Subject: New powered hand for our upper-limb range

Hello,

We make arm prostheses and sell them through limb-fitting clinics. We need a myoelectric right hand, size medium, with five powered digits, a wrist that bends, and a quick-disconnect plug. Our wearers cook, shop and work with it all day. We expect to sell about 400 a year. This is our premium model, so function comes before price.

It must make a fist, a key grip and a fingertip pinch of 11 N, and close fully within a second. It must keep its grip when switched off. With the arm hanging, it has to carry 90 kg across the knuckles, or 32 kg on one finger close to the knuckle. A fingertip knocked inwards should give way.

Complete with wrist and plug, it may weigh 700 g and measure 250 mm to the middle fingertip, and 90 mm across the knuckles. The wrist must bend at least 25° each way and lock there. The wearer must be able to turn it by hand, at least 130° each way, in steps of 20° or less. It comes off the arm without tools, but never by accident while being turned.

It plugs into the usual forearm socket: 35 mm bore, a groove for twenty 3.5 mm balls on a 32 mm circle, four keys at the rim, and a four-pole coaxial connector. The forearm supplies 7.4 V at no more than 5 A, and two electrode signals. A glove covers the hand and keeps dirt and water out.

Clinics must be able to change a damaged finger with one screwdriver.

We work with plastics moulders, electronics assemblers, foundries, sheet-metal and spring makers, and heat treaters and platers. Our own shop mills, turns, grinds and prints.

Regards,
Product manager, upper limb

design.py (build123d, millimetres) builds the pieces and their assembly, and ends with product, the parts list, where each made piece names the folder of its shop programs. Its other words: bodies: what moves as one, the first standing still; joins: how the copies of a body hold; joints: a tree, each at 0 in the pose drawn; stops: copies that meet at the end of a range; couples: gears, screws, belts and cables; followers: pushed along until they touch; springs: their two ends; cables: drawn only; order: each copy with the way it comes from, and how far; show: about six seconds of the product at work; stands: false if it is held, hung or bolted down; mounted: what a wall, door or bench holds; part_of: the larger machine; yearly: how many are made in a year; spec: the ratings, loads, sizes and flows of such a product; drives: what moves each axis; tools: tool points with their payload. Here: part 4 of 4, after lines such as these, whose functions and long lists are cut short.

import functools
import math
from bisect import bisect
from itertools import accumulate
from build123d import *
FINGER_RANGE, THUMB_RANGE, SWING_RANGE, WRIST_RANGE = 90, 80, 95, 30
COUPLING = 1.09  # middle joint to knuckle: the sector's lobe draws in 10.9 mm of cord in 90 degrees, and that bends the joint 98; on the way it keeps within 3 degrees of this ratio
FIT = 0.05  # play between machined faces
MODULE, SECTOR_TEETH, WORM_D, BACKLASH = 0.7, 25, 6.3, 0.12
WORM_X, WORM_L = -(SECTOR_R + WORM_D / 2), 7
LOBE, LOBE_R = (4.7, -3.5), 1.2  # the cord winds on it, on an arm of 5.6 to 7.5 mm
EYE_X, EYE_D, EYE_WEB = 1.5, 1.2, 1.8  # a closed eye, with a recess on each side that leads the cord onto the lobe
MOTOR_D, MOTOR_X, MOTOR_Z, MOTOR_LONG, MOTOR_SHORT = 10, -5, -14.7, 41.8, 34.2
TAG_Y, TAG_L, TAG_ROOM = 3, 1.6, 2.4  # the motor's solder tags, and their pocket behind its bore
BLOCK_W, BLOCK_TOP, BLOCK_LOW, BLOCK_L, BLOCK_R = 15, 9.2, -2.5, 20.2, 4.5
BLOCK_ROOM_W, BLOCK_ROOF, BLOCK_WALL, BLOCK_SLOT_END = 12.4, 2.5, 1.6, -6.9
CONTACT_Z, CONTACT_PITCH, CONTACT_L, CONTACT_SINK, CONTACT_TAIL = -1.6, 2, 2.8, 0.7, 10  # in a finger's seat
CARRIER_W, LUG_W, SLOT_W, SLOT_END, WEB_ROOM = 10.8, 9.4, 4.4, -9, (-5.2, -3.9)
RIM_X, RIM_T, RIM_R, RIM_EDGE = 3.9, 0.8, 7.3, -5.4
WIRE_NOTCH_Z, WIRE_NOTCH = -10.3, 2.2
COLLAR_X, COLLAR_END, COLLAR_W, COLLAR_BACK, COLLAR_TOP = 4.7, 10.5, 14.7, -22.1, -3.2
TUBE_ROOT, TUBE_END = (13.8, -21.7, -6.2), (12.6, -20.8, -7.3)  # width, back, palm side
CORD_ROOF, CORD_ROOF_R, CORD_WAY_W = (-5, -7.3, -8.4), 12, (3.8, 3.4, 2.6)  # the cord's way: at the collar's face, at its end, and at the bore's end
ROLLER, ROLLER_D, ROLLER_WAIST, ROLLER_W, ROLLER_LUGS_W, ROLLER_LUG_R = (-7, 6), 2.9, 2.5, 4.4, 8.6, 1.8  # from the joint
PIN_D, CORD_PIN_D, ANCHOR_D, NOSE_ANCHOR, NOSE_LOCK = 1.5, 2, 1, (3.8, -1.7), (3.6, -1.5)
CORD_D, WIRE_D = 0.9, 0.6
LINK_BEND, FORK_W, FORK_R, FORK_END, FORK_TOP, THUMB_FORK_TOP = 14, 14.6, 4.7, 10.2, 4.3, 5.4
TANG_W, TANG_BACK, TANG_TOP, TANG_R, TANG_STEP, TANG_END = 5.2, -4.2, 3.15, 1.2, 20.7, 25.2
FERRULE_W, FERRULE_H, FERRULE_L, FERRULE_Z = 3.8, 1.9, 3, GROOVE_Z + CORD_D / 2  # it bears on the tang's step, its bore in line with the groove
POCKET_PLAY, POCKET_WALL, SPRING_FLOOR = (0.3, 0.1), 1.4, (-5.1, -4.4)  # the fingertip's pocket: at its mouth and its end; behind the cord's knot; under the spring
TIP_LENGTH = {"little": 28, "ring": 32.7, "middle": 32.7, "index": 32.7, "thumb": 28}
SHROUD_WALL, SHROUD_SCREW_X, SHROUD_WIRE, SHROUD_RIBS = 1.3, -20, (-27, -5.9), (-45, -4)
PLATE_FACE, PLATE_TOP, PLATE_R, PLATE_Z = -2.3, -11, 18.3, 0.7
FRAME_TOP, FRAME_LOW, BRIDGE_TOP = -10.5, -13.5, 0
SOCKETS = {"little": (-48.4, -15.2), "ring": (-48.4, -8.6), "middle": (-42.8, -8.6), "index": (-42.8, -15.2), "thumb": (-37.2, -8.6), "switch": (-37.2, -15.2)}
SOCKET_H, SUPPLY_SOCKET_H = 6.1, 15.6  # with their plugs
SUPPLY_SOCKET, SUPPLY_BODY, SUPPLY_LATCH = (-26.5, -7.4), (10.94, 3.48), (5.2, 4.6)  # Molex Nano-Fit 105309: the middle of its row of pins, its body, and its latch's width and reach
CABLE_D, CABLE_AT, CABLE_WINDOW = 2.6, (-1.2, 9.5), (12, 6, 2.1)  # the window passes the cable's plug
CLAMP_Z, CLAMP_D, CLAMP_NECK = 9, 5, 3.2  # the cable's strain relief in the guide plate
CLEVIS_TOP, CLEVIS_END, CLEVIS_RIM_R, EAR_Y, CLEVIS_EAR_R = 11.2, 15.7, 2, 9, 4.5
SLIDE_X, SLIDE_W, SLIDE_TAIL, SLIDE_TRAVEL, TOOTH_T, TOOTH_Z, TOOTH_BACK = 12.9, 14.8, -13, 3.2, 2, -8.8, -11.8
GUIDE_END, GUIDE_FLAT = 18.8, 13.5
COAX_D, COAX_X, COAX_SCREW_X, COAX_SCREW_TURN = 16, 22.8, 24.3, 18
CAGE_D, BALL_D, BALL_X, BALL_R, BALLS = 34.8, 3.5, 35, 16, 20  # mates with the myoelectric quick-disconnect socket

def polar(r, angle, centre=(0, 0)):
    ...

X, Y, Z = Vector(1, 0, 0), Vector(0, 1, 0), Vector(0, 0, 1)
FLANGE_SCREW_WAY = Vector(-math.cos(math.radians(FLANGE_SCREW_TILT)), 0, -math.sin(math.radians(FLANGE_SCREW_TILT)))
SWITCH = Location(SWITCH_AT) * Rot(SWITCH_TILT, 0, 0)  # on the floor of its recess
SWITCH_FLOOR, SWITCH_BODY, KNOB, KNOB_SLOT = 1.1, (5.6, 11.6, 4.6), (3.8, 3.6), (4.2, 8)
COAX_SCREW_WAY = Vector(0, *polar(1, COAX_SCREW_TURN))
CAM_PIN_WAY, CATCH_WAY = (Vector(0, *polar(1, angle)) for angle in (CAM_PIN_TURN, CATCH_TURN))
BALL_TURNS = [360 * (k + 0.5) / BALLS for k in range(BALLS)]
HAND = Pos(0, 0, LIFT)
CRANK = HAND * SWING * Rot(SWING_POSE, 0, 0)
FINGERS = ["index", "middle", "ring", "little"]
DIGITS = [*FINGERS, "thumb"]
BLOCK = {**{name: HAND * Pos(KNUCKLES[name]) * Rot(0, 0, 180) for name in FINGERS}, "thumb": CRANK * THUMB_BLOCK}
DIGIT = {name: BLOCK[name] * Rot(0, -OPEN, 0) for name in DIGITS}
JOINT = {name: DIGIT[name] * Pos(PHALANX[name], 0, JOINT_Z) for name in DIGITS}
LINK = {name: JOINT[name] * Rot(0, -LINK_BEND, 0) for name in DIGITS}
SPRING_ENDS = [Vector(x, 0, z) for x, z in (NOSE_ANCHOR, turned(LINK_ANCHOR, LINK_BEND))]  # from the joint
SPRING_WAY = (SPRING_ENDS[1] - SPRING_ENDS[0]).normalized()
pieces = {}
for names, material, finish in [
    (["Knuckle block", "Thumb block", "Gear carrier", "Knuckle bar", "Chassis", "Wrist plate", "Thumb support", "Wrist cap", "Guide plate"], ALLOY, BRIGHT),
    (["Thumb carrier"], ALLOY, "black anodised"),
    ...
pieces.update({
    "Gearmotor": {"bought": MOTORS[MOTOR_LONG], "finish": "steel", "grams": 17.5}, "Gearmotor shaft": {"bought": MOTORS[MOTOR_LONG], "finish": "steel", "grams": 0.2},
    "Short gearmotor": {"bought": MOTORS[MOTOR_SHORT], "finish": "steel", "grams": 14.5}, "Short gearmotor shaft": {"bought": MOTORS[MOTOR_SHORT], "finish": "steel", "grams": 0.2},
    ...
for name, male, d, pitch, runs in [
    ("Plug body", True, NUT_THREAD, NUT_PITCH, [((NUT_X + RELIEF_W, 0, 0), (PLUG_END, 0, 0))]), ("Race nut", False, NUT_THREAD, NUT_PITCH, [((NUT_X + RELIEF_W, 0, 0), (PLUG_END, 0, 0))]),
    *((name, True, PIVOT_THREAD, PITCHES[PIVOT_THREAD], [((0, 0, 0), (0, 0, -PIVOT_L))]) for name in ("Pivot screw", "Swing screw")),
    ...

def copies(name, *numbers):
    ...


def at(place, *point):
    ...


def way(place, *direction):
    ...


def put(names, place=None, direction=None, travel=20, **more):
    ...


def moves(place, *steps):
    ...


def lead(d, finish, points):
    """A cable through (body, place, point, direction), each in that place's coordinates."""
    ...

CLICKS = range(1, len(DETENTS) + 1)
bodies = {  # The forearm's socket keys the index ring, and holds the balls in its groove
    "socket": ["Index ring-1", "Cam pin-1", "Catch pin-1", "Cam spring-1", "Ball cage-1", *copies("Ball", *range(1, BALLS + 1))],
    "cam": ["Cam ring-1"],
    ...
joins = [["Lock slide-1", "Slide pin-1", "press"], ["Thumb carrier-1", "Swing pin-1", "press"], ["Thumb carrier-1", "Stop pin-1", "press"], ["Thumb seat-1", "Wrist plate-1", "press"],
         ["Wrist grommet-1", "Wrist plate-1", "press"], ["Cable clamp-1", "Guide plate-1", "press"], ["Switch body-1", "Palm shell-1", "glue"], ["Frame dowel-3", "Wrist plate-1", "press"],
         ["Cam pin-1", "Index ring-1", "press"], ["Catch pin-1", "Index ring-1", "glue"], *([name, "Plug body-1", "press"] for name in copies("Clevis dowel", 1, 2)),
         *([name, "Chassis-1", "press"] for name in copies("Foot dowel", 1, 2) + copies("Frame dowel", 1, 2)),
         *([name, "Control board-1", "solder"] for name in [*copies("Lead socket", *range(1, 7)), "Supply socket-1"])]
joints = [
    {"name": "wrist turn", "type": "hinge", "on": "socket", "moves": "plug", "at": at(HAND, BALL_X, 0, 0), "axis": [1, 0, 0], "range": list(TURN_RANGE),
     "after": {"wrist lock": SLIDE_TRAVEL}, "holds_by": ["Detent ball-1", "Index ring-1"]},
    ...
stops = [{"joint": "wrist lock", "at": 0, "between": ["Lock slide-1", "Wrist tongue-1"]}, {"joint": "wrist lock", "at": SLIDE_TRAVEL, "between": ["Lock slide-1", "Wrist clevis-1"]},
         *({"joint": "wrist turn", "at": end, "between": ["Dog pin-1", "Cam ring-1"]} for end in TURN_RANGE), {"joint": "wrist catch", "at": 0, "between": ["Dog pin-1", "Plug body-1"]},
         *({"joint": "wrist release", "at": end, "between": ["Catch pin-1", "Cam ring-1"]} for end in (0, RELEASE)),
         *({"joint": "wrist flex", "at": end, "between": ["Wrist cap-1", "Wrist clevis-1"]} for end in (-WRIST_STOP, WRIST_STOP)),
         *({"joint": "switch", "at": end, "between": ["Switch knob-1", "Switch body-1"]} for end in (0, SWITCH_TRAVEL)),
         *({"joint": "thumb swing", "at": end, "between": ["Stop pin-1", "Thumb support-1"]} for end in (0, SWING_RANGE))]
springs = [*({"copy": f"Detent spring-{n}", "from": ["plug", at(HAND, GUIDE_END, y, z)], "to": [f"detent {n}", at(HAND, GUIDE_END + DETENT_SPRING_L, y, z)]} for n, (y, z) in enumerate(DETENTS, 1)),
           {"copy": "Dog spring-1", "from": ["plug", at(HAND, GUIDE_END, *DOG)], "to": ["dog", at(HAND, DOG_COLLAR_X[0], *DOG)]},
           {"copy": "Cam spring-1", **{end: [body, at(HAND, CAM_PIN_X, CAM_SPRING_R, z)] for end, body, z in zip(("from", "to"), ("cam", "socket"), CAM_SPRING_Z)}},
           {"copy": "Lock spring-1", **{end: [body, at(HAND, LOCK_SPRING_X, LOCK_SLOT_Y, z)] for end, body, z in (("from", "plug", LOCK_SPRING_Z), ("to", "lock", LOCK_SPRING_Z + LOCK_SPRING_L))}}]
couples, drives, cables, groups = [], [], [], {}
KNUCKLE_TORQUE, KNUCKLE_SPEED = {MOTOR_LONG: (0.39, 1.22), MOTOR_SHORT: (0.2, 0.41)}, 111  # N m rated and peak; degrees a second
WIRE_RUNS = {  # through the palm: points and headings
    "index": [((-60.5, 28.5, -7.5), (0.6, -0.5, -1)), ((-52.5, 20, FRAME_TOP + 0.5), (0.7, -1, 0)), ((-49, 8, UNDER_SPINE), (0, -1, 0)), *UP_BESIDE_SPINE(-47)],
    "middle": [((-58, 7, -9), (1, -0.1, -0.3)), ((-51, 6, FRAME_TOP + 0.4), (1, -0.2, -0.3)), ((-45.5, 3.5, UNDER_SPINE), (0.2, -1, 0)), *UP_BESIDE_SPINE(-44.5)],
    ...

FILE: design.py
for n, name in enumerate(DIGITS, 1):
    b, d, j, k = BLOCK[name], DIGIT[name], JOINT[name], LINK[name]
    finger, base, tip = name != "thumb", "palm" if name != "thumb" else "thumb base", f"{name} tip" if name != "thumb" else name
    own = lambda piece: f"{piece}-{n}"
    pair = lambda piece: copies(piece, 2 * n - 1, 2 * n)
    motor_l = MOTOR_SHORT if name == "little" else MOTOR_LONG
    case, output = ("Short gearmotor-1", "Short gearmotor shaft-1") if name == "little" else (f"Gearmotor-{min(n, 4)}", f"Gearmotor shaft-{min(n, 4)}")
    tube = own("Long phalanx") if n < 3 else f"{name.capitalize()} phalanx-1"
    sleeve = own("Long fingertip") if n < 4 else "Little fingertip-1" if finger else "Thumb tip-1"
    mount, fork, cushion, anchor = (own("Knuckle block"), own("Middle link"), own("Finger pad"), own("Nose pin")) if finger else ("Thumb block-1", "Thumb link-1", "Thumb pad-1", "Lock pin-1")
    pinion = f"Mitre gear-{n + len(DIGITS)}"

    bodies[base] += [mount, own("Digit screw") if finger else "Thumb screw-1", *map(own, ["Worm sector", "Sector screw", "Spindle"])]
    bodies[name] = [*map(own, ["Gear carrier", "Upper bush", "Lower bush", "Knuckle housing"]), case, tube, anchor, *pair("Flange screw")]
    bodies[f"{name} worm"] = [*map(own, ["Worm", "Worm shaft", "Mitre gear"])]
    bodies[f"{name} motor"] = [output, pinion]
    bodies.setdefault(tip, []).extend([fork, own("Joint pin"), own("Cord pin"), sleeve, cushion, *pair("Tip screw")])
    # The gearhead is bonded into the carrier and the two are changed as one; the knurled pins are driven into the nylon
    joins += [[own("Spindle"), own("Worm sector"), "press"], [own("Upper bush"), own("Gear carrier"), "press"], [own("Lower bush"), own("Gear carrier"), "press"], [own("Worm"), own("Worm shaft"), "glue"],
              [own("Mitre gear"), own("Worm shaft"), "glue"], [pinion, output, "glue"], [case, own("Gear carrier"), "glue"], [own("Knuckle housing"), own("Gear carrier"), "snap"],
              [anchor, tube, "press"], [own("Joint pin"), fork, "press"], [own("Cord pin"), fork, "press"], [cushion, sleeve, "glue"]]
    # A digit stalls on what it meets, or on its block 2 degrees past open and at 92 degrees; the thumb's range ends in the key grip, on the index finger's side
    joints += [{"name": name, "type": "hinge", "on": base, "moves": name, "at": at(d, 0, 0, 0), "axis": way(d, 0, -1, 0), "range": [0, FINGER_RANGE if finger else THUMB_RANGE]},
               {"name": f"{name} worm", "type": "hinge", "on": name, "moves": f"{name} worm", "at": at(d, WORM_X, 0, 0), "axis": way(d, 0, 0, -1)},
               {"name": f"{name} motor", "type": "hinge", "on": name, "moves": f"{name} motor", "at": at(d, MOTOR_X, 0, MOTOR_Z), "axis": way(d, 1, 0, 0)}]
    couples += [{"follows": f"{name} worm", "drive": name, "ratio": SECTOR_TEETH, "between": [own("Worm"), own("Worm sector")]},
                {"follows": f"{name} motor", "drive": f"{name} worm", "ratio": 1, "between": [pinion, own("Mitre gear")]}]
    drives.append({"joint": name, "by": [case, output], "rated": KNUCKLE_TORQUE[motor_l][0], "peak": KNUCKLE_TORQUE[motor_l][1], "speed": KNUCKLE_SPEED})
    if finger:
        bodies[name] += [own("Cord roller"), own("Roller pin")]
        bodies[tip] += [own("Tang pin"), own("Return spring"), own("Cord ferrule")]
        bodies[base] += [own("Contact pads"), own("Spring contact")]
        joins += [[own("Roller pin"), tube, "press"], [own("Tang pin"), fork, "press"], [own("Contact pads"), mount, "glue"], [own("Spring contact"), "Knuckle bar-1", "glue"]]
        joints.append({"name": tip, "type": "hinge", "on": name, "moves": tip, "at": at(j, 0, 0, 0), "axis": way(j, 0, -1, 0), "range": [0, round(COUPLING * FINGER_RANGE, 1)]})
        couples.append({"follows": tip, "drive": name, "ratio": COUPLING, "cable": True})  # the mean ratio; a knock folds the tip in against its spring
        springs.append({"copy": own("Return spring"), "from": [name, at(j, *(SPRING_ENDS[0] + SPRING_WAY * ANCHOR_D / 2))], "to": [tip, at(j, *(SPRING_ENDS[1] - SPRING_WAY * ANCHOR_D / 2))]})
        # One length of 900 N braid passes through the sector's eye. Its two ends are drawn taut with the finger straight in a gauge, crimped in the ferrule and knotted behind it; as two runs
        for side in (-1, 1):
            y, wide, off = side * (CORD_D / 2 + 0.03), side * ((EYE_WEB + CORD_D) / 2 + 0.03), CORD_D / 2 + 0.03
            wound, bend = LOBE[1] - LOBE_R - off, COLLAR_END + 1.8  # taut, it touches the lobe, the rounded roof of its way, the roller and the bell mouth
            cables.append(lead(CORD_D, "#d8d8cc plastic", [(base, b, (EYE_X, wide, wound), X), (base, b, (LOBE[0], wide, wound), (1, 0, 0.1)), (name, d, (bend, 0.8 * wide, CORD_ROOF[1] - 0.1 - off), (1, 0, -0.07)),
                                                           (name, j, (ROLLER[0], y, ROLLER[1] - ROLLER_WAIST / 2 - off), X), (tip, k, (FORK_END + 1.6, y, TANG_TOP + POCKET_PLAY[0] - FIT - off), (1, 0, -0.12)),
                                                           (tip, k, (TANG_STEP, y, FERRULE_Z), X), (tip, k, (TANG_STEP + FERRULE_L, y, FERRULE_Z), X)]))
    else:
        joins.append([anchor, fork, "press"])  # the thumb's outer joint is pinned straight

    socket_x, socket_y = SOCKETS[name]
    for side, colour in ((-1, "red rubber"), (1, "black rubber")):
        y, pole, apart = side * (CARRIER_W / 2 + 0.42), side * CONTACT_PITCH / 2, -side * 0.5
        # Fine-stranded wire. It crosses the knuckle on its axis, past the spindle's end, so it bends and is never pulled; it is bonded to the carrier and to the block's wall
        run = [(name, d, (MOTOR_X + motor_l + 1, side * TAG_Y, MOTOR_Z + 0.6), Z), (name, d, (MOTOR_X + motor_l - 2, side * 3.5, -10.5), -X), (name, d, (10, side * 3.6, -10.5), -X),
               (name, d, (RIM_X + 0.4, y, WIRE_NOTCH_Z), -X), (name, d, (0.8, y, -5), Z), (base, b, (0, y, 0), (-1, 0, 0.6)), (base, b, (-5, y, 0.5), (-1, 0, -0.1)), (base, b, (-13, y, -0.5), (-1, 0, -0.1))]
        if finger:  # to the contacts in its seat, and on from there
            cables.append(lead(WIRE_D, colour, run + [(base, b, (BLOCK_WALL - BLOCK_L + 0.35, pole, CONTACT_Z), (-0.2, -side, 0))]))
            run = [(base, b, (-BLOCK_L - CONTACT_TAIL, pole, CONTACT_Z), (-1, 0, 0))]
        else:
            run += [(base, CRANK, (SHROUD_WIRE[0] - 2, -2, -y), (0.5, -1, 0)), *([(base, CRANK, (SHROUD_WIRE[0] + 1, -1, 0), (0, 0, -1))] if side < 0 else []),
                    (base, CRANK, (SHROUD_WIRE[0] + apart, -6, SHROUD_WIRE[1]), (0, -1, 0)), (base, CRANK, (SHROUD_WIRE[0] + apart, -10.5, SHROUD_WIRE[1]), (0, -1, 0))]
        run += [("palm", HAND, (x + apart * (abs(heading[1]) > 0.6), y + apart * (abs(heading[1]) <= 0.6), z), heading) for (x, y, z), heading in WIRE_RUNS[name]]
        cables.append(lead(WIRE_D, colour, run + [("palm", HAND, (socket_x, socket_y + apart, FRAME_LOW + SOCKET_H), -Z)]))

    groups[name] = [
        {"group": f"{name} motor", "steps": [put([case, output]), put(pinion, d, -X, 6)]},
        *([{"group": f"{name} block", "steps": [put(mount), put(own("Contact pads"), b, -Z, 5)]}] if finger else []),
        {"group": f"{name} link", "steps": [put(fork), put([own("Cord pin")] + [own("Tang pin")] * finger, k, -Y)]},
        {"group": f"{name} sleeve", "steps": [put(sleeve), put(cushion, k, X, 8)]},
        {"group": name, "steps": [
            put(own("Gear carrier")), put(own("Upper bush"), path=moves(d, (0, 0, 4.6), (-12, 0, 0))), put(own("Lower bush"), path=moves(d, (0, 0, -2.1), (-12, 0, 0))),
            put(own("Worm"), d, -X, 12), put(own("Worm shaft"), d, -Z, 30), put(own("Mitre gear"), d, -Z, 15), put(f"@{name} motor", d, X, 22),
            put(own("Worm sector"), d, X, 20), put(f"@{name} block" if finger else mount, b, Z, 15), put(own("Spindle"), d, -Y), put(own("Sector screw"), b, -Y), put(own("Knuckle housing"), d, -Z, 28),
            put(tube, d, X, 40), put(pair("Flange screw"), d, -FLANGE_SCREW_WAY, 12),
            *([put(own("Cord roller"), d, Z, 8), put([own("Roller pin"), anchor], d, -Y)] if finger else []),
            put(f"@{name} link", k, X, 15), put([own("Joint pin")] + [anchor] * (not finger), k, -Y), *([put(own("Return spring"), k, -Z, 10), put(own("Cord ferrule"), k, X, 8)] if finger else []),
            put(f"@{name} sleeve", k, X, 35), put(pair("Tip screw"), k, -Y, 12)]}]

# Supply: 7.4 V, 5 A at most, from the protected battery in the forearm socket, through the coaxial socket and the wrist cable to J1 and the 5 A fuse F1. The slide switch (J7) turns on Q1,
#   which feeds the motor rail; switching off cuts all five drives, and the worms hold the grip. U7 makes 3.3 V, 0.15 A, for the controller U1 and the radio U8.
# Motors, each on its own bridge of 12 A transistors, with dead time and pull-downs; the controller's comparators cut each pulse at 1.5 A, and the little finger's winding limits itself:
#   index J2 (gate driver U2), middle J3 (U3), ring J4 (U4), little J5 (U5), thumb J6 (U6). In a full grip, thumb and index are pulsed by turns with the other three, and start 0.05 s before them, to stay under 5 A.
#   A red and a black wire reach each. A finger takes its current from spring contacts in its seat; the thumb has a plug under the palm shell.
#   The leads are soldered to the contact pads before these go into the block, and, with their plugs on, to the tails of the spring contacts while the knuckle bar is on the bench.
# The two electrode signals come with the supply in the wrist cable and reach the controller's converter through a divider, a filter and a clamp. There is no encoder, brake or fan.
# The wrist cable comes whole with the coaxial socket, and its plug passes every window. It is clamped in the guide plate and slides in the grommet; a loop in the palm takes the wrist's 10 mm of stroke.
cables.append(lead(CABLE_D, "black rubber", [("plug", HAND, (COAX_X, 0, 6.6), (-1, 0, 0.7)), ("plug", HAND, (GUIDE_END, 0, CLAMP_Z), -X), ("plug", HAND, (CLEVIS_TOP + 2, 0, CLAMP_Z), -X),
                                             ("palm", HAND, (PLATE_FACE, *CABLE_AT), -X), ("palm", HAND, (PLATE_TOP - 1, *CABLE_AT), -X), ("palm", HAND, (-21, -0.5, 12.3), (-1, -0.2, 0.1)),
                                             ("palm", HAND, (-28.5, -6, 8.6), (-0.3, -0.5, -1)), ("palm", HAND, (*SUPPLY_SOCKET, FRAME_LOW + SUPPLY_SOCKET_H), (0.4, 0, -1))]))
for side in (-1, 1):
    cables.append(lead(WIRE_D, "white rubber", [("palm", HAND * SWITCH, (0, side * 1.5, -SWITCH_FLOOR - SWITCH_BODY[2] - 2), (0, 0, -1)), ("palm", HAND, (-24, -14 + side / 2, 1), (-1, -0.1, -0.2)),
                                                ("palm", HAND, (SOCKETS["switch"][0], SOCKETS["switch"][1] + side / 2, FRAME_LOW + SOCKET_H), (0, 0, -1))]))

order = [
    {"group": "cage", "steps": [put("Ball cage-1"), *(put(f"Ball-{n}", HAND, (0, *polar(-1, angle)), 6) for n, angle in enumerate(BALL_TURNS, 1))]},
    {"group": "cam", "steps": [put("Index ring-1"), put("Cam ring-1", HAND, -X, 12), put("Cam pin-1", HAND, CAM_PIN_WAY, 10), put("Catch pin-1", HAND, CATCH_WAY, 10), put("Cam spring-1", HAND, -Y, 8)]},
    {"group": "slide", "steps": [put("Lock slide-1"), put("Slide pin-1", HAND, X, 8)]},
    {"group": "plug", "steps": [
        put("Plug body-1"), put(copies("Clevis dowel", 1, 2), HAND, -X, 6), put("Coaxial socket-1", HAND, X), put("Socket screw-1", HAND, -COAX_SCREW_WAY, 12),
        put("@cam", HAND, X), put("@cage", HAND, X, 12), put("Race nut-1", HAND, X, 8), put(copies("Detent ball", *CLICKS), HAND, -X, 12), put(copies("Detent spring", *CLICKS), HAND, -X, 12),
        put("Dog pin-1", HAND, -X, 14), put("Dog spring-1", HAND, -X, 12), put("Guide plate-1", HAND, -X, 8), put(["Cable clamp-1", "Lock spring-1"], HAND, -X, 8), put("@slide", HAND, -X, 15),
        put("Wrist clevis-1", HAND, -X, 12), put(copies("Clevis screw", 1, 2, 3, 4), HAND, -X)]},
    *(group for name in DIGITS for group in groups[name]),
    {"group": "crank", "steps": [put("Thumb carrier-1"), put("Swing pin-1", CRANK, X, 8), put("Friction plate-1", CRANK, X, 12), put("Stop pin-1", CRANK, -X, 8), put("Thumb shroud-1", CRANK, -Y, 30), put("Shroud screw-1", CRANK, -Y, 10),
                                 put("@thumb", BLOCK["thumb"], X, 30), put("Thumb screw-1", BLOCK["thumb"], -X, 15)]},
    {"group": "board", "steps": [put("Control board-1"), put([*copies("Lead socket", *range(1, 7)), "Supply socket-1"], HAND, Z, 8)]},
    {"group": "support", "steps": [put("Thumb support-1"), put("Swing screw-1", CRANK, -X, 12), put("Disc spring-1", CRANK, X, 8), put("Disc spring-2", CRANK, X, 8)]},
    {"group": "bar", "steps": [put("Knuckle bar-1"), put(copies("Spring contact", 1, 2, 3, 4), HAND, -X, 12)]},
    {"group": "cover", "steps": [put("Palm shell-1"), put(["Switch body-1", "Switch knob-1"], SWITCH, -Z, 12)]},
    {"group": "frame", "steps": [
        put("Wrist plate-1"), put("Frame dowel-3", HAND, -X, 8), put("Thumb seat-1", HAND, -X, 10), put("@crank", CRANK, -X, 12), put("@support", CRANK, -X, 8),
        put("Chassis-1", HAND, -Z, 35), put(copies("Foot dowel", 1, 2), HAND, X), put(copies("Foot screw", 1, 2, 3), HAND, X), put(["Frame dowel-2", "Support screw-1"], HAND, -Z, 12),
        put("@bar", HAND, -X), put("Frame dowel-1", HAND, -Z, 12), put("Tie screw-1", HAND, -X), put(copies("Bar screw", 1, 2), HAND, -Z, 12),  # the swing screw is now turned in until the thumb holds 1 N m
        put("@board", HAND, -Z), put(copies("Board screw", 1, 2, 3), HAND, -Z, 8), put("Wrist cap-1", HAND, X, 8), put("Wrist tongue-1", HAND, X, 8), put(copies("Cap screw", 1, 2, 3, 4), HAND, X, 25)]},
    put("@plug"), put("@frame", HAND, -X, aside={name: [0, 0, -SLIDE_TRAVEL] for name in bodies["lock"]}), put("Pivot screw-1", HAND, -Y), put("Pivot screw-2", HAND, Y),
    put("Wrist grommet-1", path=moves(HAND, (-9.5, 0, 0), (0, 0, 20))),
    # Under the back shell, a finger is closed before it is drawn out: its housing then clears the hood's lip
    *(step for n, name in enumerate(FINGERS, 1) for step in (put(f"@{name}", HAND, -X, 40), put(f"Digit screw-{n}", HAND, Z, 12))),
    put("@cover", HAND, Z, 30), put("Palm screw-1", HAND, Z, 15), put("Back shell-1", HAND, -Z, 30), put([*copies("Back screw", 1, 2), "Cuff screw-1"], HAND, -Z),
]


def grip(fingers, thumb):
    return {**{name: angle for name, angle in zip(FINGERS, fingers)}, "thumb": thumb}


product = {
    "name": "Myoelectric prosthetic hand", "yearly": 400, "pieces": pieces, "bodies": bodies, "joins": joins, "joints": joints, "stops": stops, "couples": couples, "springs": springs,
    "followers": [*({"joint": f"detent {n}", "between": [f"Detent ball-{n}", "Index ring-1"], "toward": -1} for n in CLICKS),
                  {"joint": "wrist catch", "between": ["Dog pin-1", "Catch pin-1"], "toward": -1}, {"joint": "wrist release", "between": ["Cam ring-1", "Dog pin-1"], "toward": -1}],
    "drives": drives, "cables": cables, "order": order,
    "tools": [{"on": "Knuckle bar-1", "at": at(HAND, -80, 0, 20), "payload_kg": 90},  # carried across the knuckles; at the tips, a pinch of 11 N
              {"on": "Finger pad-1", "at": at(LINK["index"], TIP_LENGTH["index"] + 6, 0, 3), "payload_kg": 1.1}, {"on": "Thumb pad-1", "at": at(LINK["thumb"], TIP_LENGTH["thumb"] + 7, 0, 1), "payload_kg": 1.1}],
    "stands": False, "mounted": ["Index ring-1", *copies("Ball", *range(1, BALLS + 1))], "part_of": "forearm prosthesis",
    "show": [{"move": grip([85] * 4, 0), "seconds": 0.8}, {"move": {**grip([25, 40, 55, 70], 0), "thumb swing": 15}, "seconds": 0.6}, {"move": {"thumb": 78.5}, "seconds": 0.7},
             {"move": grip([0] * 4, 0), "seconds": 0.7}, {"move": {"thumb swing": 85}, "seconds": 0.5}, {"move": grip([40, 40, 85, 85], 36), "seconds": 0.8},
             {"move": {"wrist lock": SLIDE_TRAVEL}, "seconds": 0.2}, {"move": {"wrist flex": WRIST_RANGE}, "seconds": 0.5},
             {"move": {"wrist flex": 0}, "seconds": 0.5}, {"move": {"wrist lock": 0}, "seconds": 0.2}, {"move": {"wrist turn": 45}, "seconds": 0.5},
             {"move": {**grip([0] * 4, 0), "wrist turn": 0}, "seconds": 0.8}, {"move": {"thumb swing": 0}, "seconds": 0.5}],
    "spec": {"grams": 578, "volts": 7.4, "watts": 37, "loads": [  # 90 kg across the four knuckle blocks; 32 kg on one finger, on a strap against its knuckle
        *({"on": f"Knuckle block-{n}", "newtons": 883 / 4, "way": [-1, 0, 0]} for n in (1, 2, 3, 4)),
        {"on": "Long phalanx-2", "newtons": 314, "at": at(DIGIT["middle"], 14, 0, TUBE_ROOT[2]), "way": way(DIGIT["middle"], 0, 0, -1)}]},
}
